We build about 300 network transformers a year and need our own tap changer for them, because the bought ones come late and eat the margin. I mean the in-tank vacuum type: it hangs in the oil from the tank lid and changes the ratio under load, with no arcs fouling the oil. It has three phases and 19 positions, at 350 A and 1,500 V a step, 50 Hz. It's in the 72.5 kV class, so 140 kV for a minute and 350 kV impulse. Short circuits reach 5 kA for 3 s with a 12.5 kA peak, and the oil gets to 100 °C.

The lid has an opening of 590 mm with 24 M12 bolts on a 630 circle. Stay within 2.0 m below the lid and 250 mm above it, and under 340 kg full of oil, since the lid carries it all. Cable lugs are M10 and the earth lug is M12. Oil pipes are DN25 to EN 1092: one to the protective relay, one that draws from the very bottom. Our motor drive makes 16.5 turns per tap change at 200 rpm, gives 8 N m at most, and couples to a 20 mm shaft with a 6 mm key. The thing must be tight at 0.8 bar, and an internal fault has to blow off upward before the housing goes. Fitters must be able to read the position at the lid, and lift the moving parts out from above with no lift over 50 kg.

Works cost should stay under €9,000. We're a transformer works with a decent machine shop and a foundry down the road. Our gear hob only cuts straight through, and there's money for expensive tooling only where a part runs well over a thousand a year.

# The design

**One vessel or two**

Three things set the layout: the insulation, the way the load is handed from tap to tap, and getting everything through the lid.

I could separate the jobs: a selector that moves without current, and a diverter in its own sealed vessel that switches. That suits large currents, but it needs a second housing, second seals and a second stepping train. At 350 A and 1,500 V one moving contact set can select and switch, if its vacuum interrupters travel with it. One vessel serves the €9,000, so I take that.

The vessel is a wound glass-epoxy cylinder, 400 across with a 10 mm wall. A metal one would need a bushing for each of its 42 terminals. This one is frame, tank and insulator at once. The phases are stacked 415 mm apart.

Nineteen separate contacts would get 18.9° each, which is too little for the two finger pairs I need. So each phase has ten contacts at 36°, and a change-over selector above the phases reverses the tapped winding. Nine steps each way from the middle make 19 positions. The selector moves only at the middle position, before the insert leaves that contact, when its own contacts carry no load.

I allow 2.5 kV/mm in oil, so 140 kV needs 56 mm. The change-over's uppermost fixings end about 110 mm below the earthed metal in the shaft's head. The tightest place between phases is 93 mm, from the top phase's screen ring to the change-over's finger screws.

**Handing over the load**

Each phase carries two finger pairs for the taps, 9° either side of its centre line, and two interrupters. The fixed blades span 28°, so one pair crosses the 8° gap around 9° of travel and the other around 27°. Two cam tracks lift the interrupters just there. The transition lobe ends at 17.5° and the main lobe starts at 18.5°, so both are never open together. The fingers leave and meet the blades without current.

While both pairs bridge two taps, a resistor limits the circulating current: 1,500 V / 2.25 ohm = 670 A. While the main interrupter is open the load flows through it: 350² × 2.25 = 276 kW.

That rules out driving the insert straight from the motor. At 200 rpm the main interrupter would stay open for about 0.6 s, and 170 kJ in 0.63 kg of nickel-chromium track is some 600 K. So the motor winds springs and the springs make the step. I estimate 150 to 220 ms for the throw, with the load in the resistor for up to 100 ms. That is 28 kJ, or about 100 K. While both taps are bridged it takes 1,500² / 2.25 = 1 MW, so each half cycle of that adds 10 kJ, or 35 K.

**Springs, crank and Geneva**

Two nested springs give 17.4 + 3.1 = 20.5 N/mm. Fitted 37 mm short they hold 760 N. A crank of 30 throw compresses them 60 mm more, to 1,990 N, and stores 1,375 N × 0.06 m = 82 J. Past dead centre they throw the crank home.

A ten-slot Geneva turns the throw into 36° and locks the insert between steps. Its driver has a quarter turn of play each way on the crank shaft. It therefore trails the crank by 90°, and its 144° of engagement lie in the middle of the 180° throw, in both directions. Mid-step, 1,375 N × 0.03 m = 41 N m at the crank becomes 41 / 0.447 = 92 N m at the insert. I estimate 55 N m of drag from cams and fingers. An oil dashpot sets the speed.

The motor's 16.5 turns fix the first stage: a two-start worm on 33 teeth. Our hob can't cut a throated wheel, so the bronze wheel is finished on the five-axis mill. Winding peaks near 43 N m, which is 43 / 16.5 = 2.6 N m at the worm, and about 5 with friction and seals.

A second, smaller Geneva counts the steps. Its wheel turns 36° a step and gears of 18:36 halve that. Nineteen positions then take 324° of dial, each with its own tick and number under a window. Ticks alone all look the same, and a fitter couldn't tell position 4 from 5. A mask with a hole of 18 shows one number at a time; through 22 the edges of the next ones would show.

**Through a 590 opening**

The change-over's terminals sweep a circle of 540, so the unit passes the opening. The oil wells under the three ports reach 298 from the cylinder's axis, though, beyond the opening's 295. I set the flange 42 off centre toward the ports, and the wells then stay within 260 of its middle. The unit is moved those 42 mm sideways before the wells enter.

For service there are four lifts: cover with gearbox, spring drive, change-over carrier, insert. The fingers reach out to 168 and the fixed contacts in to 154, so the insert travels 30 mm off centre, guided by a bar. Ribs in the bottom lead it back, and the suction pipe's nose draws it onto the axis. That pipe runs down inside the hollow shaft and draws oil from the lowest point.

**Materials and making**

Head, bottom, cover, elbows and gear case are sand-cast A356, with 1.5° of draft and stock on the sealing faces. Iron would weigh nearly three times as much. One elbow pattern serves both pipes, each with its own loose flange. The tap shields run to 9,000 a year and earn a die. So do the other shields, and the interrupters' guide sleeves at 1,800 a year earn a mould. At 300 a year the crank and rod head are milled from bar or plate.

Fingers, blades and rings are silver-plated copper. Resistor grids are laser-cut and held in steatite bars. Cams and levers are laminate, contact carriers cast epoxy, and cam rollers PEEK for the hot oil. Each carrier floats 1.5 mm up or down on two pins and follows its own take-off ring, so errors of length don't alter the interrupters' stroke. Bearings, seals, braids, glass and rupture disc are bought.

The disc bursts at 3 bar, under a cap on two plastic screws that tear. At 3 bar the joint between head and cylinder sees 34 kN, and some 2.5 kN of hanging weight. Eighteen glass-fibre pins of 10 take 2 kN each, or 26 MPa in shear, even without the bond. The bottom has no pins: with oil and insert on it, its bond, about 15 high, sees 36,000 / (π × 380 × 15) = 2 MPa. Four cast straps back it up. What pins, bond and straps hold in oil at 100 °C has yet to be worked out.

**Order of assembly**

Blades are brazed to stems and posts to rings. Rings, contacts and cams go into the cylinder, then bottom and head are bonded on. The insert is built on its shaft, lowered and centred by the suction pipe. Change-over carrier, spring drive and cover follow. The unit is pressure-tested and filled under vacuum.

**Against the brief**

- Lid opening and bolts: met; 540 passes 590, and the flange has 24 holes of 14 on 630.
- Depth and height: met, at 1,798 mm of 2,000 below the lid and 216 mm of 250 above.
- Mass: estimated at 300 to 340 kg full, so the limit is close; to be weighed, and if it is over, head and bottom must be thinned.
- Lifts: met by estimate; the insert is heaviest at about 32 kg of the 50 allowed.
- Motor drive: 16.5 turns and the keyed 20 mm shaft are met; about 5 N m against 8 is an estimate without the change-over's drag, which must be added for the step that throws it; to be tested.
- 19 positions: met. Readable at the lid: met, by the numbers 1 to 19 on the dial, 5.4 high.
- Lugs, bolt holes for DN25 flanges, suction from the bottom: met, by holes of 10.5 for M10 and 13 for M12, four of 14 on an 85 circle, and a pipe that opens 12 below the sump's floor.
- 350 A: copper bars stay at or under 3.5 A/mm²; the braid runs at 5, and the 65 mm² beside the lug holes at up to 5.4. Temperature rise to be tested. So is the main interrupter, which has to break up to 350 + 670 = 1,020 A against 1,500 + 350 × 2.25 = 2,290 V.
- Short circuit: 5 kA for 3 s heats the 70 mm² braid by about 120 K, starting from oil at 100 °C; contact welding at 12.5 kA to be tested.
- 140 kV and 350 kV: the 56 mm for 140 kV is there; for 350 kV the field in the 93 mm gap is still to be calculated; both to be tested.
- 0.8 bar and oil at 100 °C: the O-rings in grooves are squeezed by a fifth; tightness and ageing to be tested.
- Fault venting: provided for at 3 bar; that the housing outlasts the disc, and that the disc vents fast enough, isn't shown and needs a sum first; to be tested.
- €9,000: not costed, which must be done before release. The single vessel, the shared elbow pattern and dies only for high counts serve it.

Two weaknesses remain. If a step stalls, the motor can't push it home, and the resistor may be left carrying the load, or the 670 A between two taps. It then heats by about 1,000 K a second, or 3,500 K between taps, and can start a fire or a burst. And the dial steps while the springs are still being wound, so it shows the position ordered, not proof that the insert got there.

Before release, a switch worked by the insert's Geneva wheel must therefore report the end of each step, and a missing report must block the motor and trip the transformer's breakers on both sides, as either side can feed the 670 A; how soon they must trip has to be worked out. That report is missed so far: the switch's place at the wheel, a type that lasts in oil at 100 °C and a tight way out for its wires have to be worked out too, and the model that follows doesn't have it yet.

design.py (build123d, millimetres) builds the pieces and their assembly, and ends with product, the parts list, where each made piece names the folder of its shop programs. Its other words: bodies: what moves as one, the first standing still; joins: how the copies of a body hold; joints: a tree, each at 0 in the pose drawn; stops: copies that meet at the end of a range; loops: pins that close a linkage; couples: gears, screws, belts and cables; followers: pushed along until they touch; springs: their two ends; cables: drawn only; order: each copy with the way it comes from, and how far; show: about six seconds of the product at work; stands: false if it is held, hung or bolted down; mounted: what a wall, door or bench holds; pushed: stays until it is moved on; part_of: the larger machine; yearly: how many are made in a year; spec: the ratings, loads, sizes and flows of such a product; tools: tool points with their payload; fills: oil, gas, sand, potting or vacuum in a vessel, not drawn. Part 1 of 6:

FILE: design.py
"""In-tank vacuum on-load tap changer: three-phase selector switch, 350 A, 72.5 kV class, 19 positions."""
import math

from build123d import *


# Heights are from the underside of the feet; azimuths run anticlockwise from +x. A bolt circle is its diameter, the number of holes and the azimuth of the first.

# Standard parts and their fits
KEY_W, KEYWAY_R, HUB_KEYWAY_R = 6, 6.5, 12.8  # DIN 6885 on a shaft of 20: the floors in shaft and hub
COARSE, FINE = {4: 0.7, 5: 0.8, 6: 1, 8: 1.25, 10: 1.5, 12: 1.75}, 1.5  # thread pitches
TAP_DRILL = {4: 3.3, 5: 4.2, 6: 5, 8: 6.8, 10: 8.5, 12: 10.2}
CLEARANCE = {4: 4.5, 5: 5.5, 6: 6.6, 8: 9, 10: 11, 12: 13}  # holes for screws
HEXAGON = {5: (8, 3.5, 4.7), 6: (10, 4, 5.2), 8: (13, 5.3, 6.8), 10: (16, 6.4, 8.4), 12: (18, 7.5, 10.8)}  # across flats, head, nut
SOCKET_HEAD = {4: (7, 3), 5: (8.5, 4), 6: (10, 5), 8: (13, 6), 10: (16, 8)}  # head, key
WASHER = {5: (5.3, 10, 1), 6: (6.4, 12, 1.6), 8: (8.4, 16, 1.6), 10: (10.5, 20, 2), 12: (13, 24, 2.5)}
SHOULDER = {6: (5, 9.5, 2.4, 10, 4.5, 3), 8: (6, 11, 2.6, 13, 5.5, 4), 10: (8, 13, 2.8, 16, 7, 5)}  # thread, its length, neck, head, its height, key
CIRCLIP = {20: (1.2, 19, 1.3, 2.6, 4, 3.6, 2), 40: (1.75, 37.5, 1.85, 4.4, 6, 5.6, 2.5), 50: (2, 47, 2.15, 5.1, 6.9, 6.3, 2.5)}  # thickness, groove, its width, back, lug, gap, plier hole
BEARING = {6004: (20, 42, 12), 6008: (40, 68, 15), 6010: (50, 80, 16)}
RACE_EDGE = 0.6  # chamfer of a bearing ring, ISO 582
CONICAL_WASHER, SMALL_CONICAL_WASHER = (8.4, 18, 2), (5.3, 11, 1.2)  # DIN 6796 M8 and M5, pressed flat
TERMINAL_WASHER = (21, 30, 2)  # conical, pressed flat
DOME_NUT = (12, 18, 10, 17, 24, 14.4)  # DIN 1587: thread, across flats, hexagon's height, dome, height, thread's depth
LUG = {5: (8.5, 1.7, 20, 4.8, 3.1, 7), 6: (12, 2, 30, 7.5, 5.5, 11), 8: (13, 2, 30, 7.5, 5.5, 11)}  # palm, its thickness, length, barrel, its bore, its length
PLUNGER_SIZE = (10, 19, 6, 2)  # thread, length, ball, stroke
PRESS, SEAT = 0.02, 0.012  # interference of bushes and dowels, and of the bearing rings that turn
SPINDLE_R, KEY_L = 10, 20  # of every shaft and stud in gearbox and spring drive
EDGE_BREAK = 0.5  # a broken edge, as on head, cover and bottom where a hand meets them; the small castings are tumbled
ROOT_R = 0.5  # in keyways, and at the roots of catches, pegs and hubs
BUSH_12, BUSH_20, BUSH_PLAY = (12, 14, 15), (20, 23, 20), 0.04  # wrapped bushes, ISO 3547: bore, housing H7, length; the play comes off the shaft
SEALING_RING = {8: (8.2, 12, 1), 16: (16.2, 22, 1.5)}
SQUEEZED = 0.8  # of an O-ring's cord, and of a rubber gasket
CORD_GROOVE = (3.2, 5.2)  # depth under the bore and width, for a cord of 4 on a spigot

# Castings
DRAFT, CAST_R = 1.5, 3  # degrees on the walls, and the radius of inside corners
STOCK, SMALL_STOCK = 4, 2.5  # on the machined faces of the large castings and of the small ones
SLOPE = math.tan(math.radians(DRAFT))

# Oil compartment
TUBE_R = 200
BORE_R = 190
TUBE_Z, TUBE_TOP = 100, 1675
TUBE_LEAD = (1.5, 4)
TUBE_RELIEF = (1, 33)  # the bore is so much wider over this length, so that the head's O-ring passes the pin holes untouched
SPIGOT_R = BORE_R - 0.1  # bond line
HEAD_SPIGOT_L, BOTTOM_SPIGOT_L, SPIGOT_SEAL = 50, 30, 8.4  # the O-ring lies so far from the spigot's end
PIN_Z, PIN_COUNT, PIN_AZ, PIN_D = 1650, 18, -82, 10
PIN_HEAD_D, PIN_HEAD_T = 16, 2.5
PIN_L = 20
WALL_HOLE, WALL_SEAT_D = 10.2, 17  # for a shoulder screw and its O-ring
FLANGE_Z, FLANGE_D, FLANGE_T = 1798, 670, 18
FLANGE_OFFSET = 42  # toward the middle port
FLANGE_CIRCLE, FLANGE_HOLES, FLANGE_HOLE, FLANGE_SPOT, GASKET_FACE_R = 630, 24, 14, (26, 2), 282
NECK_BORE_R, THROAT_R = 196, 172
PORT_R, PORT_Z = 275, 1832
RETURN_AZ, SUCTION_AZ, RELAY_AZ = -63, -41, -19
PORTS = {RETURN_AZ: -63, SUCTION_AZ: -48, RELAY_AZ: -25}  # each port, and the way that its fitting points
FOOT_D, FOOT_T, FOOT_CIRCLE = 96, 14, (74, 4, 45)
POCKET_Z, POCKET_L, POCKET_W, POCKET_WEB_R, POCKET_WEB_T = 1754, 90, 44, 265, 12
CHANNEL_Z, CHANNEL_D, SUCTION_D, SUCTION_END, WELL_D, PORT_SEAL = 1772, 22, 25, 216, 28, (40, 3)
GAS_WAY_Z, GAS_WAY_D = 1806, 12  # from the top of the drive room to the relay's port, so that the drive stays under oil
ELBOW_RISE, ELBOW_REACH, ELBOW_BEND, ELBOW_D, ELBOW_BORE = 124, 124, 70, 42, 26
FOOT_HUB_D, NOZZLE_D, NOZZLE_HUB_D = 50, 50, 56
DN25_D, DN25_CIRCLE, DN25_HOLE, DN25_T, DN25_FACE_D, DN25_FACE_T = 115, (85, 4, 45), 14, 15, 68, 5  # loose flange behind a solid collar, EN 1092 DN25 PN16
SQUARE_W, SQUARE_R = 90, 15  # the relay's flange, with the same holes
PIPE_FLANGES = {SUCTION_AZ: ("Round flange", 12), RELAY_AZ: ("Square flange", 45)}  # each with the angle that it is turned to
NOZZLE_L = DN25_T + 0.2
LAP_STUD, LAP_TAP, LAP_SPANNER_HOLE = (36, 16), 19, (2.5, 4)  # the collar's thread M36 x 1.5, and its depth in the elbow
VENT_AT, VENT_BOSS_D = (54, 0, 162), 20
VENT_WAY = (4, 34)
EARTH_LUG_AT, EARTH_LUG_T = (-266, 1838), 12
EARTH_FACE_W, EARTH_FACE_DROP = 84, 16  # both faces are milled out to the fin's edges, from so far under the hole
EARTH_SCREW_AT, EARTH_SCREW_Z = (321, -124), 1823
EARTH_TAP_SPARE = 1.6  # pitches: the hole stays blind above the gasket face
RIB_Y, RIB = -46, [(297, FLANGE_T), (358, FLANGE_T), (345, 38, 20), (312, 60, 8), (298.5, 60, 4)]
NECK = [(209, -105, 20), (213, -36, 25), (222, -20, 16), (223, 2)]  # radius, height over the flange's underside, and rounding
DISH_Z, RIM_Z, SOCKET_Z = 38, 70, 70
DRAIN_Z, DRAIN_BOSS_R, DRAIN_TAP, SUMP_Z, LAND_R = 18, 25, 13, 46, 42
INLET_W, INLET_AZ, INLET = 8, 60, ((104, SUMP_Z + 1), (36, DRAIN_Z + 11))  # length and floor of the slots that let the oil in under the suction pipe
LEG_W, LEG_R = 64, TUBE_R + 0.5
SUMP = [(0, SOCKET_Z + SMALL_STOCK), (LAND_R, SOCKET_Z + SMALL_STOCK), (LAND_R + 2, SUMP_Z, 4), (148, SUMP_Z, 20), (171, RIM_Z + 8), (178, RIM_Z + 14, 6),
        (180, TUBE_Z + BOTTOM_SPIGOT_L + STOCK)]  # as cored, with the boss that carries the insert
FUNNEL_RIBS, FUNNEL_RIB_T, FUNNEL_RIB = 6, 8, [(56, SUMP_Z), (58, SOCKET_Z), (77, 88), (92, 88), (112, SUMP_Z)]  # as cast
FUNNEL = [(0, SOCKET_Z), (62.5, SOCKET_Z), (79, 85), (120, 85), (120, 90), (0, 90)]  # turned over boss and ribs: it leads the insert's shoe to within 15 of the axis
SOCKET_MOUTH, JOURNAL_NOSE = (22.5, 16), (6.5, 4.5)  # radius and length of the two cones by which the suction pipe draws the shoe home from there
STRAP_BOLT_Z, STRAP_CLAMP_Z, STRAP_T, STRAP_W, CLAMP_SCREWS = 37, 85, 7, 22, 44
STRAP_EYE_R, CLAMP_W, CLAMP_L, CLAMP_T, CLAMP_SINK = 15, 26, 66, 15, 6
STRAP_STUD, STRAP_STUD_IN = (12, 45), 23

# Cover
COVER_Z, COVER_R, COVER_T = 1820, 225, 14
COVER_TOP = COVER_Z + COVER_T
SPOT_D, SPOT_T = 22, 1.5  # spot faces under the bolts
COVER_RIM = [(COVER_R - EDGE_BREAK, 0), (COVER_R, EDGE_BREAK), (COVER_R, COVER_T), (COVER_R - STOCK, COVER_T + STOCK)]
COVER_RECESS, COVER_SEAL = 5, (398, 4)
COVER_BOLT_R, COVER_BOLTS, COVER_BOLT_AZ = 212, 20, 154  # the first two places lie under the gearbox and stay empty
COVER_DOWEL_AZ, COVER_DOWEL_DEPTH = (91, 253), 11  # they hold the gearbox in line with the input gear
COVER_SLOT_L = 10  # the second dowel's slot points at the first, and takes up the error of their distance
EYES_AT, EYE_Z, EYE_AZ = [(-38, -183), (38, 183)], 1857, 68
RELIEF_AT, RELIEF_D, RELIEF_Z, RELIEF_CIRCLE, RELIEF_BORE = (-27, -92), 150, 1846, (134, 6, 0), 90
RELIEF_RING_T, HOOD_T, HOOD_H, HOOD_R, HOOD_SLOPE, HOOD_CROWN, HOOD_BEND = 10, 1.5, 22, 58, 30, 60, 4
DISC_D, DISC_T, DISC_SEAL, DISC_RECESS = 116, 0.5, (100, 3), 2
RELIEF_GAP = 0.2  # the ring stands so far off the cover, and its land carries the bolts' load into the disc's rim
RELIEF_PAD_D, RELIEF_PAD_T, BOX_PAD_T = 156, 5, 12  # pads in the cover's recess keep a wall of 6 under the blind threads
RELIEF_VENT_W, RELIEF_VENT_T, RELIEF_VENT_AZ = 36, 4, (30, 150)
HOOD_HOLE, HOOD_SCREW, HOOD_CIRCLE = 13, (4, 8), (RELIEF_CIRCLE[0], 2, 90)
WINDOW_AT, WINDOW_D, WINDOW_Z, WINDOW_CIRCLE, WINDOW_RING_T = (-132, -110), 62, 1851, (51, 3, 20), 8
GLASS_D, GLASS_T, GLASS_BORE, SIGHT_D, GLASS_GASKET_T = 40, 6, 40.5, 28, 1.5
GLASS_SEAT = GLASS_T + 2 * SQUEEZED * GLASS_GASKET_T  # squeezes both gaskets by a fifth
BLEEDER_AT, BLEEDER_Z, BLEEDER_H, BLEEDER_FLATS, BLEEDER_HEX = (-162, -64), 1842, 30, 22, 12
BLEEDER_D, BLEEDER_BOSS_D, EYE_BOSS_D = 20, 30, 26
PLUG_D, BLEEDER_L, BLEEDER_BORE, VENT_TAP = 16, 14, 5, (8, 13)  # threads of bleeder and drain, and of the vent screws

# Top gearbox, about its output shaft, x along the worm
INPUT_R, INPUT_AZ, BOX_AZ = 122, 170, 45
BOX_X, BOX_Y, BOX_SHIFT = 135, 160, 16
BOX_Z, BOX_FLOOR, BOX_TOP = 1845, 1852, 1929
LID_T, LID_LIP, LID_GASKET_T, LID_SCREW_IN = 6, 4, 1, 6
BOX_CIRCLE, BOX_FOOT_D, BOX_SPIGOT_D, BOX_SPIGOT_L, BOX_SEAL = (84, 4, 45), 110, 50, 8, (58, 3)
BOX_END_T, BOX_SIDE_T, CAP_GASKET_T = 16, 12, 0.5
RACE_D, RACE_W = BEARING[6004][1:]
SHOULDER_R, LIP_SEAL_D, CAP_SEAL_L = 13, 35, 6  # the shafts' shoulders and the seats of their seals
CAP_D, CAP_T, CAP_CIRCLE, CAP_SINK_D = 70, 8, (56, 4, 45), 11.2
WORM_Z = 1882
WORM_MODULE, WORM_STARTS, WORM_TEETH, WORM_D, WORM_L, WORM_BACKLASH = 2.5, 2, 33, 32.5, 40, 0.25
WORM_TIP_R, WORM_ROOT_R = WORM_D / 2 + WORM_MODULE, WORM_D / 2 - 1.25 * WORM_MODULE
WORM_ANGLE = math.degrees(math.asin(WORM_STARTS * WORM_MODULE / WORM_D))
WORM_LEAD = math.pi * WORM_D * math.tan(math.radians(WORM_ANGLE))
WORM_Y = 58  # centre distance
WHEEL_SEAT_Z, WHEEL_FACE, LID_BEARING_Z = 1857, 20, 1908
WHEEL_D, WHEEL_HUB_D, WHEEL_HUB_L, WHEEL_KEY_Z = 92, 40, 8, -4
WHEEL_PITCH_R = WORM_TEETH * WORM_LEAD / WORM_STARTS / (2 * math.pi)
INPUT_END, INPUT_KEY = 58, 40  # from the case
BOX_SPOT, LID_DOWEL_Y, LID_DOWEL_DEPTH = (14, 2), 50, 9
COUPLING_Z, COUPLING_D, COUPLING_NOSE, COUPLING_TOP, CROSS_PIN = 1782, 30, 9, 10, (6, 40)

# Terminals and fixed contacts; heights in a phase are from the middle of its shields
PHASE_Z = (265, 680, 1095)
TAPS = 10
PITCH = 360 / TAPS
K_AZ = 31.5  # contact K, on which the insert stands
TAP_Z, CAM_Z, RING_Z = -31, 31, -120
POST_AZ = (-56, 34, 124, 214)
TAKEOFF_AZ, OUTLET_RISE = K_AZ + 1.5 * PITCH, 22  # the take-off terminal lies between two taps, so far above its ring
SHIELD_W, SHIELD_RIM, SHIELD_FLOOR = 44, 9, 5
BIG_SHIELD_D, BIG_SHIELD_RIM = 64, 16
STEM_D, STEM_OUT, STEM_HOLE, TONGUE_FROM, TONGUE_T, LUG_HOLE = 20, 52, 41, 24, 10, 10.5
LONG_STEM_OUT, LONG_STEM_HOLE, LONG_TONGUE_FROM = 49, 34, 20
SCREEN_D, SCREEN_T = 66, 20
SEAL_R, STEM_SEAT_D = 198.6, 29  # a stem's O-ring lies in a countersink under its shield
STEM_THREAD, TONGUE_R = (2, 17), 9
SCREEN_STUD, WALL_SCREW_L = (8, 10), 16
OUTLET_W, OUTLET_SEAT_R, OUTLET_HEAD_D, OUTLET_HEAD_T, OUTLET_FLATS = 32, 180, 30, 6, 24  # terminal post, and the head of its stem
CONTACT_R, CONTACT_OUT, CONTACT_T, RING_W = 154, 175, 10, 20  # blades and rings
FORK_R, FORK_FLOOR = 172, 182  # slotted end of a stem
POST_D, POST_R, POST_FLOOR, POST_END = 28, 169.5, CONTACT_OUT + 0.5, BORE_R - 0.2  # a jig sets the posts' ends while they are brazed; their slots take up the ring's error
TAP_SPAN, POLE_SPAN, COMMON_SPAN, HEEL_SPAN = 28, 14, 44, 14  # degrees of a blade, and of its heel
HEEL_SEAT_R, HEEL_SEAT_W = BORE_R + 1.5, CONTACT_T + 0.2  # grooves in the bore take the heels and keep the blades level
RAMP_L, RAMP_H = 6, 2.5  # lead-in for the fingers, which close by 1 between blades
GROUP_AZ, POLE_Z, COMMON_Z = (-101, 19, 139), 1445, 1340
THROW = 32  # degrees from plus to minus
CAM_R, CAM_T, CAM_FOOT_R, CAM_CREST_R = 170, 20, 8, 30
MAIN_LOBE, MAIN_LIFT = (18.5, 25, 28.5, 35), 5  # degrees past a tap
TRANSITION_LOBE, TRANSITION_LIFT = (1, 7.5, 11, 17.5), 4

# Switching insert
SHAFT_R, SHAFT_BORE_R, SHAFT_Z, SHAFT_TOP = 50, 42, 84, 1632
END_PLAY = 1.5  # of switching shaft and suction pipe under the spring drive: it takes up the tolerances of the cylinder's length
SIDE_AZ = (90, 270)  # where screws and pins enter the shaft
FOOT_PLUG_L, FOOT_BORE_R, HEAD_PLUG_L, HEAD_BORE_R, HEAD_PIN, HEAD_PIN_DROP = 32, 14, 40, 15, (8, 24), 28
SHOE_R, SHOE_T, SHOE_PLAY, FOOT_BEARING_Z = 50, 3, 0.05, 74
HOIST_PITCH = 3.5  # the shaft head's bore is tapped M30 for the hollow nipple that lifts the insert
GENEVA_BORE_R, GENEVA_PILOT_L, DRIVE_PIN, DRIVE_PIN_DEPTH = 25, 10, (10, 30), 19
FLYWHEEL_R, FLYWHEEL_T, FLYWHEEL_Z, FLYWHEEL_SCREW_X, FLYWHEEL_SCREW_Y, FLYWHEEL_RELIEF = 120, 25, 88, 25, 66, 18
PIPE_D, PIPE_BORE, PIPE_SEAL, PIPE_Z = 20, 15, (20, 3), 110
JOURNAL_Z, JOURNAL_BORE, JOURNAL_PLUG_L = 34, 11, 25
PIPE_SOCKET_D, PIPE_HEAD_L, PIPE_HEAD_SEAL, PIPE_GROOVE = 20.5, 24, 12, (16.5, 3.4)
PIPE_LEAD_L, PIPE_LEAD_ANGLE, PIPE_LEAD_R = 6, 16, 2  # the centre stub's lead-in for the pipe head's O-ring, ISO 3601-2
MOUNT_Z, MOUNT_H, MOUNT_R, MOUNT_PAD, MOUNT_SCREWS = -75, 94, 58, 62, 44
TIP_HOLE = 8.05  # the screws of mounts and collar stand in the shaft's wall as pins
SLIDE_X, SLIDE_Y, SLIDE_PIN, SLIDE_PLAY, SLIDE_SEAT_D, SLIDE_BUSH_L = 76, 19, (10, 80), 0.08, 14, 12  # a carrier slides on two upright pins in its mount's lug
MOUNT_LUG_X, MOUNT_LUG_W, MOUNT_SLOT_X, MOUNT_SLOT_W = 87, 58, 62, 18
CARRIER_FLOAT = 1.5  # each way, until a deck meets the lug: the carrier follows its take-off ring, and its levers keep their distance from the cam
BOTTLE_R, BOTTLE_AZ, STEM_TRAVEL = 105, 36, 4.5  # the cams lift the stems by 4
PLATE_TOP = RING_Z + CONTACT_T / 2
DECKS = ((PLATE_TOP, -102), (-48, TAP_Z - CONTACT_T / 2), (46, 56))
DECK, DECK_COLLARS = [(64, -56), (104, -56), (124, -34, 10), (124, 34, 10), (104, 56), (64, 56)], (33, 29, 26)
SPINE_X, SPINE, EAR_W = 94, (60, 14), 26
DECK_SCREW_AT = (112, 32)
FINGER_AZ, FINGER_W, FINGER_T = 9, 14, 8
FINGER_RELIEF, FINGER_LEAD, FINGER_EDGE, FINGER_TIP_R, FINGER_HEEL_R, FINGER_PLAY = 0.5, 3.5, 0.6, 4, 2, 0.3
HEEL_R, SQUEEZE_R, TANG_R, TIP_R, HEEL_PIN, SQUEEZE_PIN, SQUEEZE_HOLE = 134, 146, 152, 168, (4, 24), (6, 40), 6.1
BLOCK_SCREW_R, BLOCK_STUD_R = 101, 116
FINGER_SPRING = dict(wire=1.6, outer=10, active_coils=4, free_length=17.5, fitted_length=14)
CLOSING_SPRING = dict(wire=2, outer=17, active_coils=7, free_length=53, fitted_length=38)
BRAID_W, BRAID_T, BRAID_H, BRAID_PAD, BRAID_TAIL, BRAID_AZ = 20, 5, 52, 12, 15, 140
LEVER_R, LEVER_Z, LEVER_T, LEVER_DROP, NOSE_R, LEVER_PLAY = 158, 79, 20, 35.5, 7, 1
HINGE_D, PIN_GRIP = 8, 40  # of a lever
ROLLER_D, ROLLER_L, TREAD_Z, TREAD_W, TREAD_CROWN, AXLE_SEAT_L = 24, 25, -6, 8, 0.25, 10
GUIDE_D, GUIDE_X, NOSE_X = 20, 152, 142
GUIDE_L, GUIDE_LEAD, GUIDE_POST, GUIDE_SINK = 10, 3, (46, 16, 14), 5
GUIDE_PLAY = 0.4  # the rolled ring is thicker at its inner edge
GUIDE_Z = ((CONTACT_T + GUIDE_D) / 2, -(CONTACT_T + GUIDE_D) / 2 - GUIDE_PLAY)
LIFTING_ROD_D, LIFTING_ROD_L, LIFTING_ROD_IN, FLANGE_NUT_H = 8, 126, 14, 8
GRID_X, GRID_T, GRID_LEGS, GRID_PITCH, GRID_TRACK, GRID_H, GRID_TAB = -62, 2, 20, 4.5, 3, 124, 76
GRIDS, TAB_W, TAB_H, GRID_EAR, GRID_PLAY = 5, 14, 18, 4, 0.5
BAR_T, BAR_H, BAR_ROWS, BAR_SCREWS, BAR_RECESS = 4.2, 14, 80, 102, 90
GRID_ROOM = 0.4  # over a grid in its recess: more than fired steatite and the sheet scatter together
BAR_PITCH = BAR_T + GRID_T + GRID_ROOM
GRADING_Z, GRADING_R, GRADING_T, GRADING_CURL, GRADING_SCREW_R = 140, 115, 1.5, 10, 90
STRUT_W, STRUT_T, STRUT_BEND = 20, 5, 8
LEAD_D, CLEAT_Z, CLEAT_W, CLEAT_T, CLEAT_PITCH, CLEAT_GROOVE_D, CLEAT_GRIP = 7, 40, 16, 8, 16, 8, 0.1
BOND_D, BOND_R = 3, 106  # the wire that holds mount and grading ring at the take-off's potential
CLIP_Z, CLIP_W, CLIP_T, CLIP_REACH = -126, 9.5, 1.2, 10
ENTRY_SHIFT, GUIDE_BAR_HOLE = 30, (12, 20)  # the insert passes the fixed contacts this far off centre, on a fitter's bar that stands in the bottom
LANDING_SHIFT = 14.5  # the bar is drawn, and the bottom's ribs set the insert down here, with its fingers just short of their contacts

# Vacuum interrupter, 3.6 kV, 400 A; heights are from its foot
SHELL_T, SHELL_BEND = 0.8, 1.6  # of the spun caps and shields
CERAMIC_D, CERAMIC_BORE, CERAMIC_L, CERAMIC_EDGE = 52, 42, 21, 0.4
ELECTRODE_D, ELECTRODE_SEAT_D, ELECTRODE_FOOT, ELECTRODE_TOP, ELECTRODE_TAP = 18, 26, 4, 108, 20
ELECTRODE_FLATS, FLATS_Z, BELLOWS_Z = 16, 68, 52
BUTTON_D, BUTTON_T, BUTTON_EDGE, BUTTON_PILOT = 30, 5, 1.5, (8, 2)  # the contact discs
CAN_BORE, CAN_H, END_CAP_H = 40, 30, 6
VAPOUR_BORE, VAPOUR_H, BELLOWS_CUP_BORE, BELLOWS_CUP_H = 37, 15, 35.5, 10
BELLOWS = dict(outer=32, inner=23, ply=0.12, plies=1, folds=12, free_length=31, fitted_length=30)
GLAND_D, GLAND_BORE, GLAND_CIRCLE, GLAND_SEAT_T = 38, 22, (30, 2, 90), 6  # the stem's guide and its seat
GLAND_T, GLAND_L, GLAND_PLAY, GLAND_SLIT = 2.5, 14, 0.2, 3
BRAZE_GAP = 0.1

# Change-over selector
COLLAR_Z, COLLAR_H, COLLAR_R = 1307, 20, 66
SLEEVE_TOP, SLEEVE_R, SLEEVE_CORE_R, SLEEVE_BORE_R, SLEEVE_SEAT_L, BUSH_LIP = 1636, 61, (51, 53.5), 54, 21, 3
SLEEVE_Z = COLLAR_Z + COLLAR_H + BUSH_LIP
BRIDGE_R, BRIDGE_BOLT_Z, WING_T = 114, (1375, 1410), 12
ARM_R, ARM_Z, ARM_T, ARM_PIN_D, ARM_STUD = 135, 1600, 16, 16, (10, 20)

# Spring drive
BASE_Z, BASE_T, BASE_CIRCLE = 1693, 8, (366, 6, 23)
PILOT_D, STUD_PILOT_D = 52, 16  # seats in the base plate
HAND_HOLE_D, HAND_HOLE_R, HAND_HOLE_AZ = 80, 120, (275, 322)
BASE_TOP = BASE_Z + BASE_T
BASE_DOWEL_AZ, DOWEL_DEPTH, DOWEL_HOLE = (68, 235), 14, 8.05
HOIST_R, HOIST_AZ, HOIST_W, HOIST_T, HOIST_FOOT, HOIST_H, HOIST_EYE_D, HOIST_SCREW_X = 177, 31, 26, 5, 42, 60, 14, 29  # lifting brackets
GEAR_MODULE, GEAR_TEETH, GEAR_Z, GEAR_T, GEAR_BACKLASH = 3, 36, 1725, 20, 0.12
COUPLING_FLOAT = 0.15  # each way: more than the dowels of cover and base plate leave
PIN_SLOT_W, PIN_SLOT_L, PIN_SLOT_LEAD = CROSS_PIN[0] + 2 * COUPLING_FLOAT, 16, 9
CRANK_R, CRANK_THROW, CRANK_Z, CRANK_T, CRANK_W = 115, 30, 1747, 20, 32
CRANK_L, CRANK_HUB_R, CRANK_KEY_Z, CRANK_PIN, CRANK_PIN_IN = 50, 19, 1755.5, (12, 43), 19
CATCH_R, CATCH_BORE_R, CATCH_H, INPUT_HUB_R = 49, 36.5, 16, 22
SEAT_FLANGE_R, SEAT_FLANGE_T = 42, 8  # of crank housing and centre stub
HOUSING_Z, HOUSING_TOP, HOUSING_CIRCLE, UPPER_BEARING_Z = 1685, 1746.5, (70, 4, 0), 1732
GENEVA_Z, GENEVA_T, GENEVA_ROLLER_D, GENEVA_LOCK_R, GENEVA_LOCK_ARC = 1640, 12, 16, 23, 210
GENEVA_THROW = CRANK_R * math.sin(math.radians(PITCH / 2))
GENEVA_R = CRANK_R * math.cos(math.radians(PITCH / 2))
SLOT_PLAY, LOCK_PLAY = 0.6, 0.2  # of both Geneva wheels
DRIVER_Z, DRIVER_T, DRIVER_W, DRIVER_HUB_R, GENEVA_AXLE, GENEVA_AXLE_SEAT = 1652.5, 14, 22, 18, (10, 16), 2  # the axle's head runs below the wheel
DOG_Z, DOG_SLOT, DOG_PIN = 1672.5, 10.2, (10, 28)
HUB_CIRCLE, HUB_BEARING_Z = (84, 4, 45), 1659
DRIVE_PIN_R, DRIVE_PIN_AZ, DRIVE_PIN_LEAD = 34, (5, 170), 1  # not opposite: drive and insert couple at one angle only
HUB_R, HUB_LIP, STUB_NECK_R = 50, (30, 3), 23.5
STUB_CIRCLE, STUB_TOP, BLOCK_CIRCLE, BLOCK_TOP, SUCTION_SEAL = (68, 4, 0), 1728, (38, 2, 55), 1788, 204.4
BLOCK_R, BLOCK_SINK, BLOCK_WAY_D, SOCKET_D, SOCKET_FLOOR, SUCTION_L = 24.5, 9, 14, 22, 12, 200  # suction block and tube
BLOCK_FLAT, BLOCK_FLAT_AZ = 18, 112  # the outer spring swings past this flat
DIAL_R, DIAL_CENTRES, DIAL_THROW, DIAL_LOCK_R, DIAL_RELIEF_R, DIAL_PIN_R, PEG_D = 108, 110, 40, 34, 50, 66, 10
WHEEL_Z, WHEEL_T, STUD_L, DIAL_Z, DIAL_T, DIAL_CIRCLE = 1714, 10, 40, 1783, 2, (41, 3, 0)
PINION_Z, PINION_FLANGE_T, PINION_PILOT_L = 1761, 3, 2
PINION_L, PINION_T, PINION_HUB_R, PINION_BORE, PINION_SEAT_D = 18, 4, 11, 12, 12.03
DIAL_MODULE, PINION_TEETH, DIAL_TEETH, DIAL_BACKLASH = 1.5, 18, 36, 0.15  # the dial turns half as far as its wheel: less than once over all positions
DIAL_GEAR_T, DIAL_BOSS_D, DIAL_AXLE, DIAL_SCREWS = 8, 16, (8, 16), (32, 2, 90)
DIAL_D, DIAL_HUB_R, DIAL_BORE_R, DIAL_PIN_L, STUD_COLLAR_R, STUD_TAIL = 92, 26, 15, 22, 16, 24
MASK_Z, MASK_T, MASK_W, MASK_HOLE, INDEX_L, INDEX_W = 1791, 2, 38, 18, 4, 8  # a wider hole would show the edges of the next numbers
TICK_R, TICK_L, TICK_W = 40, 5, 0.6  # the ticks start at this radius, under the window's middle
NUMBER_R, DIGIT_W, DIGIT_PITCH = 36, 2.4, 3
STROKES = {"a": (0, 1), "b": (0.5, 0.5), "c": (0.5, -0.5), "d": (0, -1), "e": (-0.5, -0.5), "f": (-0.5, 0.5), "g": (0, 0), "h": (0, 0.5), "i": (0, -0.5)}  # their middles, in widths of a digit
DIGITS = ("abcdef", "hi", "abdeg", "abcdg", "bcfg", "acdfg", "acdefg", "abc", "abcdefg", "abcdfg")  # the strokes of 0 to 9
MASK_POST_R, MASK_POST_AZ, MASK_POST_D, MASK_POST_BORE = 94, (-52, 82), 12, 7  # about the dial wheel's axis, from the window
FORK_Z, FORK_T, FORK_MOUTH, DETENT_R = 1701.5, 8, 46, 100
FORK_HUB_R, FORK_BORE_R, PRONG_W, DETENT_HOLE, DETENT_SINK = 34, 25, 12, 3, 5.5
PIVOT_R, PIVOT_AZ, SPRING_Z, SPRING_FROM = 168, -1.5, 1782, 72
BLOCK_FOOT_T, BLOCK_JAW_X, BLOCK_JAW_H, PIVOT_PIN, TUBE_TAIL = 12, 13, 29, (10, 60), 8
SPRING_TUBE_R, SPRING_TUBE_BORE_R, SPRING_CAP_T, SPRING_SEAT_L, SEAT_NOSE_R, SEAT_NOSE_L = 15, 12, 6, 12, 8, 22
DASHPOT_D, DASHPOT_HUB_D, PISTON_D, PISTON_PLAY, TUBE_VENT_D = 62, 36, 58, 0.08, 2.5
ORIFICE_D, ORIFICE_R, ORIFICE_AZ = 4.5, 23, 35  # each side of the dashpot's lowest line
DASHPOT_MOUTH, DASHPOT_FLOOR, DASHPOT_FLOOR_T, DASHPOT_END_T = 87, 17, 3, 2.5  # mouth and floor lie so far before the pivot
ROD_HEAD_L, ROD_HEAD_W, ROD_HEAD_T, ROD_STUD = 25, 24, 16, (10, 13)
PRELOAD_L, PRELOAD_PITCH, PRELOAD_RANGE = 18, 1, 2  # the pull rod's fine thread, and how far it can be set each way
BLOCK_SCREWS = [(x, y) for x in (-48, -8) for y in (-20, 20)]
SPRING_PILOT_R, SPRING_PILOT_L = 20.5, 5  # on cap and seat; they centre the outer spring
OUTER_SPRING = dict(wire=6.5, outer=55, active_coils=9, free_length=177, fitted_length=140)
INNER_SPRING = dict(wire=2.8, outer=23, active_coils=24, free_length=177, fitted_length=140)
STEPS = TAPS - 1  # each way from the middle position

UP, DOWN = (Align.CENTER, Align.CENTER, Align.MIN), (Align.CENTER, Align.CENTER, Align.MAX)
FLIP = Rot(180, 0, 0)


def polar(r, az, *rest):
    return (r * math.cos(math.radians(az)), r * math.sin(math.radians(az)), *rest)


def heading(a, b):
    return math.degrees(math.atan2(b[1] - a[1], b[0] - a[0]))


def corner(a, b, opposite):
    """The angle of a triangle between its sides a and b."""
    return math.degrees(math.acos((a * a + b * b - opposite * opposite) / (2 * a * b)))


CRANK_AZ = INPUT_AZ - corner(INPUT_R, CRANK_R, GEAR_MODULE * GEAR_TEETH)
DIAL_AZ = INPUT_AZ + corner(INPUT_R, DIAL_R, DIAL_CENTRES)
INPUT_AT, CRANK_AT, DIAL_AT, PIVOT_AT = polar(INPUT_R, INPUT_AZ), polar(CRANK_R, CRANK_AZ), polar(DIAL_R, DIAL_AZ), polar(PIVOT_R, PIVOT_AZ)
SPRING_AZ, SPRING_SPAN = heading(CRANK_AT, PIVOT_AT), math.dist(CRANK_AT, PIVOT_AT)
SPRING_TO = SPRING_FROM + OUTER_SPRING["fitted_length"]
ROD_L = SPRING_TO - SEAT_NOSE_L - PRELOAD_RANGE - CRANK_THROW - ROD_HEAD_L
MESH_AZ = heading(INPUT_AT, CRANK_AT)
DRIVE_GEAR_AZ = MESH_AZ + 180 / GEAR_TEETH
PEG_AZ = heading(DIAL_AT, INPUT_AT)
SIGHT_R, DIAL_GEAR_R, DIAL_RATIO = math.dist(DIAL_AT, WINDOW_AT), DIAL_MODULE * (PINION_TEETH + DIAL_TEETH) / 2, PINION_TEETH / DIAL_TEETH
DIAL_GEAR_AZ = -corner(SIGHT_R, DIAL_GEAR_R, TICK_R)  # about the dial wheel's axis, from the window
PINION_AZ = heading(DIAL_AT, WINDOW_AT) + DIAL_GEAR_AZ
DIAL_GEAR_AT = tuple(a + b for a, b in zip(DIAL_AT, polar(DIAL_GEAR_R, PINION_AZ)))
DIAL_TURN = PINION_AZ + 180 / DIAL_TEETH
TICKS = [Rot(0, 0, heading(DIAL_GEAR_AT, WINDOW_AT) - DIAL_TURN + k * PITCH * DIAL_RATIO) * Pos(TICK_R, 0) for k in range(-STEPS, STEPS + 1)]
MASK = Pos(*DIAL_AT) * Rot(0, 0, heading(DIAL_AT, WINDOW_AT))
MASK_POSTS = [Pos(*polar(MASK_POST_R, az)) for az in MASK_POST_AZ]
FORK_AZ = DIAL_AZ - THROW / 2
BRIDGE_AZ = GROUP_AZ[0] - THROW / 2
TAP_AZ = [K_AZ + k * PITCH for k in range(TAPS)]
TAP_PLACES, OUTLET_PLACES = [(az, z + TAP_Z) for z in PHASE_Z for az in TAP_AZ], [(TAKEOFF_AZ, z + RING_Z + OUTLET_RISE) for z in PHASE_Z]  # in the cylinder's wall: azimuth and height
POLE_PLACES = [(az + k * THROW / 2, POLE_Z if k else COMMON_Z) for az in GROUP_AZ for k in (-1, 0, 1)]
SCREW_PLACES = [(az, z + CAM_Z) for z in PHASE_Z for az in TAP_AZ] + [(az, z + RING_Z) for z in PHASE_Z for az in POST_AZ]
HEEL_SEATS = sorted({z for _, z in TAP_PLACES + POLE_PLACES})
STEM_TOP = PLATE_TOP + ELECTRODE_TOP
PIPE_TOP = STUB_TOP - END_PLAY - PIPE_HEAD_L
ARC_Z = ELECTRODE_FOOT + END_CAP_H + CERAMIC_L + SHELL_T  # where the contact discs meet
CAN_TOP = ARC_Z + SHELL_T + CERAMIC_L + CAN_H
BOTTLE_AT, STUD_AT = polar(BOTTLE_R, BOTTLE_AZ), polar(BLOCK_STUD_R, FINGER_AZ)
BRAID_SPAN = math.dist(BOTTLE_AT, STUD_AT)
LEAD_STUD_AT = tuple(a + b for a, b in zip(BOTTLE_AT, polar(BRAID_SPAN, BRAID_AZ)))
SLIDES, MOUNT_LUG_H = [Pos(SLIDE_X, side * SLIDE_Y) for side in (-1, 1)], DECKS[1][0] - DECKS[0][1] - 2 * CARRIER_FLOAT
TAB_Y = (GRID_LEGS - 1) * GRID_PITCH / 2
GEARBOX = Pos(*INPUT_AT) * Rot(0, 0, BOX_AZ)
NOZZLE = Pos(ELBOW_REACH, 0, ELBOW_RISE) * Rot(0, 90, 0)
SPRING_BLOCK = Pos(*PIVOT_AT) * Rot(0, 0, SPRING_AZ)
LID_SCREWS = [(i * (BOX_X / 2 - LID_SCREW_IN), BOX_SHIFT + j * (BOX_Y / 2 - LID_SCREW_IN)) for i in (-1, 0, 1) for j in (-1, 0, 1) if i or j]
LID_DOWELS = [(side * (BOX_X - BOX_END_T) / 2, BOX_SHIFT + side * LID_DOWEL_Y) for side in (-1, 1)]
STRAP_L = PHASE_Z[0] + RING_Z - STRAP_BOLT_Z
HEAD_ROOM = [(THROAT_R, TUBE_TOP - HEAD_SPIGOT_L - FLANGE_Z - STOCK), (THROAT_R, PIN_Z - FLANGE_Z + 4), (THROAT_R + 3, TUBE_TOP - FLANGE_Z - 8), (THROAT_R + 3, BASE_Z - FLANGE_Z + STOCK),
             (NECK_BORE_R - STOCK, BASE_Z - FLANGE_Z + STOCK, 6), (NECK_BORE_R - 5 * STOCK, COVER_Z - FLANGE_Z + STOCK)]  # as cored: the wall thickens toward the riser
FLANGE_AT = polar(FLANGE_OFFSET, SUCTION_AZ)
BASE_DOWELS, COVER_DOWELS = [polar(BASE_CIRCLE[0] / 2, az) for az in BASE_DOWEL_AZ], [polar(COVER_BOLT_R, az) for az in COVER_DOWEL_AZ]
COVER_SLOT = Pos(*COVER_DOWELS[1]) * Rot(0, 0, heading(*COVER_DOWELS))
HEAD_DOWELS = [(*at, z) for row, z in ((BASE_DOWELS, BASE_Z), (COVER_DOWELS, COVER_Z)) for at in row]
DRIVE_PINS = [Pos(*polar(DRIVE_PIN_R, az)) for az in DRIVE_PIN_AZ]
HOISTS = [Rot(0, 0, HOIST_AZ + az) * Pos(HOIST_R, 0) * Rot(0, 0, 90) for az in (0, 120, 240)]


def at_z(z, az=0):
    return Pos(0, 0, z) * Rot(0, 0, az)


def radial(az, r, z):
    """A place whose z points away from the axis and whose x points down."""
    return Rot(0, 0, az) * Pos(r, 0, z) * Rot(0, 90, 0)


def circle_of(place, diameter, count, start=0):
    return [place * Rot(0, 0, start + k * 360 / count) * Pos(diameter / 2, 0) for k in range(count)]


def cover_bolts(z):
    return circle_of(at_z(z), 2 * COVER_BOLT_R, COVER_BOLTS, COVER_BOLT_AZ)[2:]


def cylinder_pins(r, z):
    return [radial(PIN_AZ + k * 360 / PIN_COUNT, r, z) for k in range(PIN_COUNT)]


def port(az, z):
    return Pos(*polar(PORT_R, az, z)) * Rot(0, 0, PORTS[az])


def mouth(az):
    """The face of an elbow's pipe, z outward."""
    return port(az, PORT_Z) * NOZZLE


def worm_end(side, out=0):
    """The outer face of the gear case on the worm's axis, z outward."""
    return Pos(side * (BOX_X / 2 + out), WORM_Y, WORM_Z) * Rot(0, side * 90, 0)


def outline(points, plane=Plane.XY):
    """A closed sketch; a third number rounds that corner."""
    with BuildSketch(plane) as flat:
        with BuildLine():
            Polyline(*[p[:2] for p in points], close=True)
        make_face()
        for radius in sorted({p[2] for p in points if len(p) > 2}):
            corners = flat.vertices()
            fillet([min(corners, key=lambda v: math.dist((v.X, v.Y), p[:2])) for p in points if p[2:] == (radius,)], radius)
    return flat.sketch


def section(*points):
    """Half a section as (radius, height), to be revolved about z."""
    return outline(points, Plane.XZ)


def holes(places, diameter, depth):
    with Locations(*places):
        Cylinder(diameter / 2, depth, align=DOWN, mode=Mode.SUBTRACT)


def blind_holes(places, diameter, depth):
    """They end in the drill's point."""
    with BuildPart(mode=Mode.PRIVATE) as hole:
        revolve(section((0, 0), (diameter / 2, 0), (diameter / 2, -depth), (0, -depth - 0.3 * diameter)), Axis.Z)
    with Locations(*places):
        add(hole.part, mode=Mode.SUBTRACT)


def tapped_holes(places, d, depth, spare=3, pitch=None):
    """Blind threads; the core hole goes some pitches on, to the drill's point."""
    core, end = (d - pitch if pitch else TAP_DRILL[d]) / 2, -depth - spare * (pitch or COARSE[d])
    with BuildPart(mode=Mode.PRIVATE) as hole:
        revolve(section((0, 0), (d / 2, 0), (d / 2, -depth), (core, -depth), (core, end), (0, end - 0.6 * core)), Axis.Z)
    with Locations(*places):
        add(hole.part, mode=Mode.SUBTRACT)


def seats(places, diameter, depth, lead=1):
    """Bores with a lead-in."""
    holes(places, diameter, depth)
    with Locations(*[place * at_z(0.5) for place in places]):
        Cone(diameter / 2, diameter / 2 + lead + 0.5, lead + 0.5, align=DOWN, mode=Mode.SUBTRACT)


def broken_rim(r, z, up=1):
    """What is turned off the outer edge of a face that looks up (1) or down (-1), as (radius, height)."""
    return [(r - 2 * EDGE_BREAK, z + up * EDGE_BREAK), (r + EDGE_BREAK, z + up * EDGE_BREAK), (r + EDGE_BREAK, z - 2 * up * EDGE_BREAK)]


def hard_seat(place, diameter, depth, lead=0):
    """A bore in a nitrided piece: its floor is rounded into its wall."""
    r = diameter / 2
    entry = [(r + lead, 0), (r, -lead)] if lead else [(r, 0)]
    with BuildPart(mode=Mode.PRIVATE) as room:
        revolve(section((0, 0), *entry, (r, -depth, ROOT_R), (0, -depth)), Axis.Z)
    add(place * room.part, mode=Mode.SUBTRACT)


def cast_bosses(places, diameter, height):
    """Each place is a boss's top; it widens downward."""
    with Locations(*places):
        Cone(diameter / 2 + SLOPE * height, diameter / 2, height, align=DOWN)


def inside_corners(part):
    """The sharp edges at which two faces enclose a hollow."""
    sides = {}
    for face in part.faces():
        for edge in face.edges():
            sides.setdefault(edge, []).append(face.normal_at(edge @ 0.4))
    sharp = [(edge, normals[0] - normals[-1]) for edge, normals in sides.items() if normals[0].dot(normals[-1]) < 0.9]
    return [edge for edge, across in sharp if part.is_inside(edge @ 0.4 + across.normalized() * 0.1)]


def rims(part, *places):
    """The free outer edges of the faces that lie in the planes of these places."""
    faces = [face for plane in map(Plane, places) for face in part.faces().filter_by(plane) if abs(plane.to_local_coords(face.center()).Z) < 0.01]
    return [edge for face in faces for edge in face.outer_wire().edges() if not part.is_inside(edge @ 0.5 + face.normal_at() * 0.1, 0.01)]


def roots(part, z):
    """The edges at which anything stands on the level face at that height."""
    face = part.faces().filter_by(Plane.XY).filter_by_position(Axis.Z, z - 0.01, z + 0.01)[0]
    return [edge for wire in face.inner_wires() for edge in wire.edges()]


def bosses(places, diameter, height):
    with Locations(*places):
        Cylinder(diameter / 2, height, align=UP)


def groove_sizes(bore, cord):
    """Inner and outer diameter and depth of a face groove that squeezes an O-ring by a fifth; it lies on the outer wall."""
    return bore - 0.8 * cord, bore + 2 * cord, SQUEEZED * cord


def in_groove(place, seal):
    """Where an O-ring lies in its face groove."""
    return place * at_z(-groove_sizes(*seal)[2] / 2)


def seal_grooves(places, bore, cord):
    inner, outer, depth = groove_sizes(bore, cord)
    with BuildPart(mode=Mode.PRIVATE) as groove:
        Cylinder(outer / 2, depth, align=DOWN)
        Cylinder(inner / 2, depth, align=DOWN, mode=Mode.SUBTRACT)
    with Locations(*places):
        add(groove.part, mode=Mode.SUBTRACT)


def stud_end(d, shoulder, length, pitch=None):
    """A threaded end as (radius, height), from the relief at its shoulder to the chamfer at its tip; a negative length points down."""
    pitch = pitch or COARSE[d]
    root = d / 2 - 0.75 * pitch
    steps = ((root, 0), (root, 1.6 * pitch), (d / 2, 2.35 * pitch), (d / 2, abs(length) - 0.75 * pitch), (root, abs(length)))
    return [(r, shoulder + math.copysign(z, length)) for r, z in steps]


def circlip_groove(r, z):
    """As (radius, height), upward from that height on a shaft of that radius."""
    _, groove, width = CIRCLIP[round(2 * r)][:3]
    return [(r, z), (groove / 2, z), (groove / 2, z + width), (r, z + width)]


def spindle_end(r, z):
    """From a circlip's groove to the axis."""
    return [*circlip_groove(r, z), (r, z + 3.5), (SPINDLE_R - 0.5, z + 4), (0, z + 4)]


def angle_strip(width, thickness, bend, leg, tab):
    """A strip with round ends: its leg lies along x, and its tab is bent up at x = 0."""
    half = width / 2
    extrude(outline([(leg, 0), (leg, thickness), (thickness, thickness, bend), (thickness, tab), (0, tab), (0, 0, bend + thickness)], Plane.XZ), half, both=True)
    fillet(edges().filter_by(Axis.Z).group_by(Axis.X)[-1] + edges().filter_by(Axis.X).group_by(Axis.Z)[-1], half - 1)


def shaft_keyway(z, az=0):
    """DIN 6885 A 6 x 6 x 20 in a shaft of 20, a tight fit (P9)."""
    with BuildPart(mode=Mode.PRIVATE) as slot:
        with BuildSketch():
            SlotOverall(KEY_L, KEY_W - PRESS)
        extrude(amount=KEY_W)
        fillet(slot.edges().group_by(Axis.Z)[0], ROOT_R)
    with Locations(radial(az, KEYWAY_R, z)):
        add(slot.part, mode=Mode.SUBTRACT)


def hub_keyway(length, az=0):
    """A bore of 20 with its DIN 6885 keyway."""
    Cylinder(SPINDLE_R + 0.01, 2 * length, mode=Mode.SUBTRACT)
    slot = outline([(0, -KEY_W / 2), (HUB_KEYWAY_R, -KEY_W / 2, ROOT_R), (HUB_KEYWAY_R, KEY_W / 2, ROOT_R), (0, KEY_W / 2)], Plane(at_z(0, az)))
    extrude(slot, length, both=True, mode=Mode.SUBTRACT)


def gear_outline(module, teeth, backlash):
    """Involute teeth of 20 degrees, one of them on +x."""
    pitch_r, angle = module * teeth / 2, math.radians(20)
    base_r, tip_r, root_r = pitch_r * math.cos(angle), pitch_r + module, pitch_r - 1.25 * module

    def half(r):
        roll = math.acos(min(base_r / r, 1))
        return math.degrees(math.pi / 2 / teeth - backlash / 2 / pitch_r + math.tan(angle) - angle - math.tan(roll) + roll)

    radii = [root_r + (tip_r - root_r) * k / 5 for k in range(6)]
    with BuildSketch() as flat:
        with BuildLine():
            for az in (k * 360 / teeth for k in range(teeth)):
                Spline(*[polar(r, az - half(r)) for r in radii])
                ThreePointArc(polar(tip_r, az - half(tip_r)), polar(tip_r, az), polar(tip_r, az + half(tip_r)))
                Spline(*[polar(r, az + half(r)) for r in radii[::-1]])
                ThreePointArc(polar(root_r, az + half(root_r)), polar(root_r, az + 180 / teeth), polar(root_r, az + 360 / teeth - half(root_r)))
        make_face()
    return flat.sketch


# ---- Oil compartment

def tube_mouths():
    """The lead-ins for the spigots' O-rings, as (radius, height)"""
    top, (wider, length) = TUBE_TOP - TUBE_Z, TUBE_RELIEF
    return [(BORE_R + TUBE_LEAD[0], 0), (BORE_R, TUBE_LEAD[1])], [(BORE_R, top - length - TUBE_LEAD[1]), (BORE_R + wider, top - length), (BORE_R + wider, top)]


def make_cylinder():
    wall = TUBE_R - BORE_R
    with BuildPart() as p:
        Cylinder(TUBE_R, TUBE_TOP - TUBE_Z, align=UP, rotation=(0, 0, 95))
        Cylinder(BORE_R, TUBE_TOP - TUBE_Z, align=UP, rotation=(0, 0, 95), mode=Mode.SUBTRACT)
        holes([at_z(z + HEEL_SEAT_W / 2 - TUBE_Z, 95) for z in HEEL_SEATS], 2 * HEEL_SEAT_R, HEEL_SEAT_W)
        for places, d, seat in ((TAP_PLACES + OUTLET_PLACES + POLE_PLACES, STEM_D, STEM_SEAT_D), (SCREW_PLACES, WALL_HOLE, WALL_SEAT_D)):
            seats([radial(az, TUBE_R, z - TUBE_Z) for az, z in places], d, wall + 2, (seat - d) / 2)  # an O-ring lies in each countersink
        holes(cylinder_pins(TUBE_R, PIN_Z - TUBE_Z), PIN_D, wall + 2)
        for lead in tube_mouths():
            revolve(section((0, lead[0][1]), *lead, (0, lead[-1][1])), Axis.Z, mode=Mode.SUBTRACT)
    return p.part


def make_cylinder_pin():
    r, head = PIN_D / 2 - 0.05, PIN_HEAD_D / 2
    with BuildPart() as p:
        revolve(section((0, -PIN_L), (r - 0.75, -PIN_L), (r, 1 - PIN_L), (r, 0), (head, 0), (head, 1), (PIN_D / 2, PIN_HEAD_T, 6), (0, PIN_HEAD_T)), Axis.Z)
    return p.part


def spigot(shoulder, length):
    """From its shoulder to its end, with the O-ring's groove and a lead-in; a negative length points down."""
    floor, near, far = BORE_R - CORD_GROOVE[0], SPIGOT_SEAL + CORD_GROOVE[1] / 2, SPIGOT_SEAL - CORD_GROOVE[1] / 2
    steps = ((SPIGOT_R, abs(length)), (SPIGOT_R, near), (floor, near), (floor, far), (SPIGOT_R, far), (SPIGOT_R, 3), (SPIGOT_R - 1.5, 0))
    return [(r, shoulder + length - math.copysign(back, length)) for r, back in steps]

def head_spigot():
    """It is stepped like the cylinder's mouth."""
    shoulder, (wider, length) = TUBE_TOP - FLANGE_Z, TUBE_RELIEF
    step = shoulder - length + 0.5
    return [(SPIGOT_R + wider, shoulder), (SPIGOT_R + wider, step), (SPIGOT_R, step - TUBE_LEAD[1]), *spigot(shoulder, -HEAD_SPIGOT_L)[1:]]


def oil_way(top):
    """From the drive room out along x, and up to a port"""
    level = CHANNEL_Z - FLANGE_Z
    with BuildPart() as p:
        add(Pos(PORT_R, 0) * revolve(section((0, level - 13), (WELL_D / 2, level - 13, 1.5), (WELL_D / 2, top), (0, top)), Axis.Z, mode=Mode.PRIVATE))
        bosses([radial(0, THROAT_R, level)], CHANNEL_D, PORT_R - THROAT_R)
    return p.part


def head_casting():
    """It parts at the flange's underside; one core forms the drive room and the oil ways, and one the pockets under the ports."""
    shoulder, seat, pad, floor = (z - FLANGE_Z for z in (TUBE_TOP, COVER_Z, PORT_Z, POCKET_Z))
    end, rim = shoulder - HEAD_SPIGOT_L - STOCK, FLANGE_D / 2
    lug_x, lug_z = EARTH_LUG_AT[0], EARTH_LUG_AT[1] - FLANGE_Z
    with BuildPart() as pocket:
        with BuildSketch(Plane.XY.offset(floor)):
            with Locations((PORT_R - POCKET_L / 2, 0)):
                SlotCenterToCenter(POCKET_L, POCKET_W)
        extrude(amount=2 - floor, taper=-DRAFT)
    with BuildPart() as flange:
        revolve(section((0, 1), (GASKET_FACE_R - 1, 1), (GASKET_FACE_R + STOCK, -STOCK), (rim - 2 * SLOPE * STOCK, -STOCK), (rim, 1), (rim - SLOPE * FLANGE_T, FLANGE_T, 3), (0, FLANGE_T)), Axis.Z)
    fins, lug = [], [(lug_x - 26, FLANGE_T), (lug_x + 30, FLANGE_T), (lug_x + 26, lug_z + 19, 6), (lug_x - 20, lug_z + 19, 6)]
    for az, y, points in ((0, 0, lug), (0, RIB_Y, RIB), (2 * SUCTION_AZ, -RIB_Y, RIB)):  # the earth lug, and a rib on each side of the ports
        with BuildPart() as fin:
            extrude(outline(points, Plane.XZ.offset(-y)), EARTH_LUG_T, both=True)
            half = EARTH_LUG_T / 2 + SMALL_STOCK
            extrude(outline([(y - half, FLANGE_T), (y + half, FLANGE_T), (y, FLANGE_T + half / SLOPE)], Plane.YZ), FLANGE_D, both=True, mode=Mode.INTERSECT)
        fins.append(Rot(0, 0, az) * fin.part)
    with BuildPart() as p:
        revolve(section((0, end), (SPIGOT_R + STOCK, end), (SPIGOT_R + STOCK + 1.3, shoulder - 13, 10), *NECK, (0, 2)), Axis.Z)
        with Locations(Pos(*FLANGE_AT) * Rot(0, 0, 90)):
            add(flange.part)
        cast_bosses([at_z(seat + STOCK, 90)], 2 * COVER_R, seat + STOCK - FLANGE_T)
        with Locations(*[at_z(0, az) for az in PORTS]):
            add(pocket.part)
        add(fins)
        cast_bosses([(*EARTH_SCREW_AT, EARTH_SCREW_Z - FLANGE_Z + STOCK)], 30, EARTH_SCREW_Z - FLANGE_Z + STOCK - FLANGE_T)
        extrude(outline([polar(TUBE_R, RETURN_AZ), *[polar(POCKET_WEB_R, az) for az in PORTS], polar(TUBE_R, RELAY_AZ)], Plane.XY.offset(floor)), POCKET_WEB_T)  # web between the pockets
        fillet(inside_corners(p.part), CAST_R)
        sole = p.faces().filter_by(Plane.XY).filter_by_position(Axis.Z, floor - 1, floor + 1)
        fillet([edge for edge in sole.edges() if math.hypot(edge.center().X, edge.center().Y) > COVER_R], 2)
        with BuildPart(mode=Mode.PRIVATE) as boss:
            r = FOOT_D / 2 + 1
            revolve(section((0, FLANGE_T - 2), (r + 6, FLANGE_T - 2), (r + 6, FLANGE_T - 0.2), (r + SLOPE * (pad + STOCK - FLANGE_T), FLANGE_T, CAST_R), (r, pad + STOCK), (0, pad + STOCK)), Axis.Z)
        with Locations(*[port(az, 0) for az in PORTS]):
            add(boss.part)
        revolve(section((0, end), *HEAD_ROOM, (0, seat + STOCK)), Axis.Z, mode=Mode.SUBTRACT)
        add([at_z(0, az) * oil_way(pad + STOCK) for az in PORTS], mode=Mode.SUBTRACT)
    return p.part
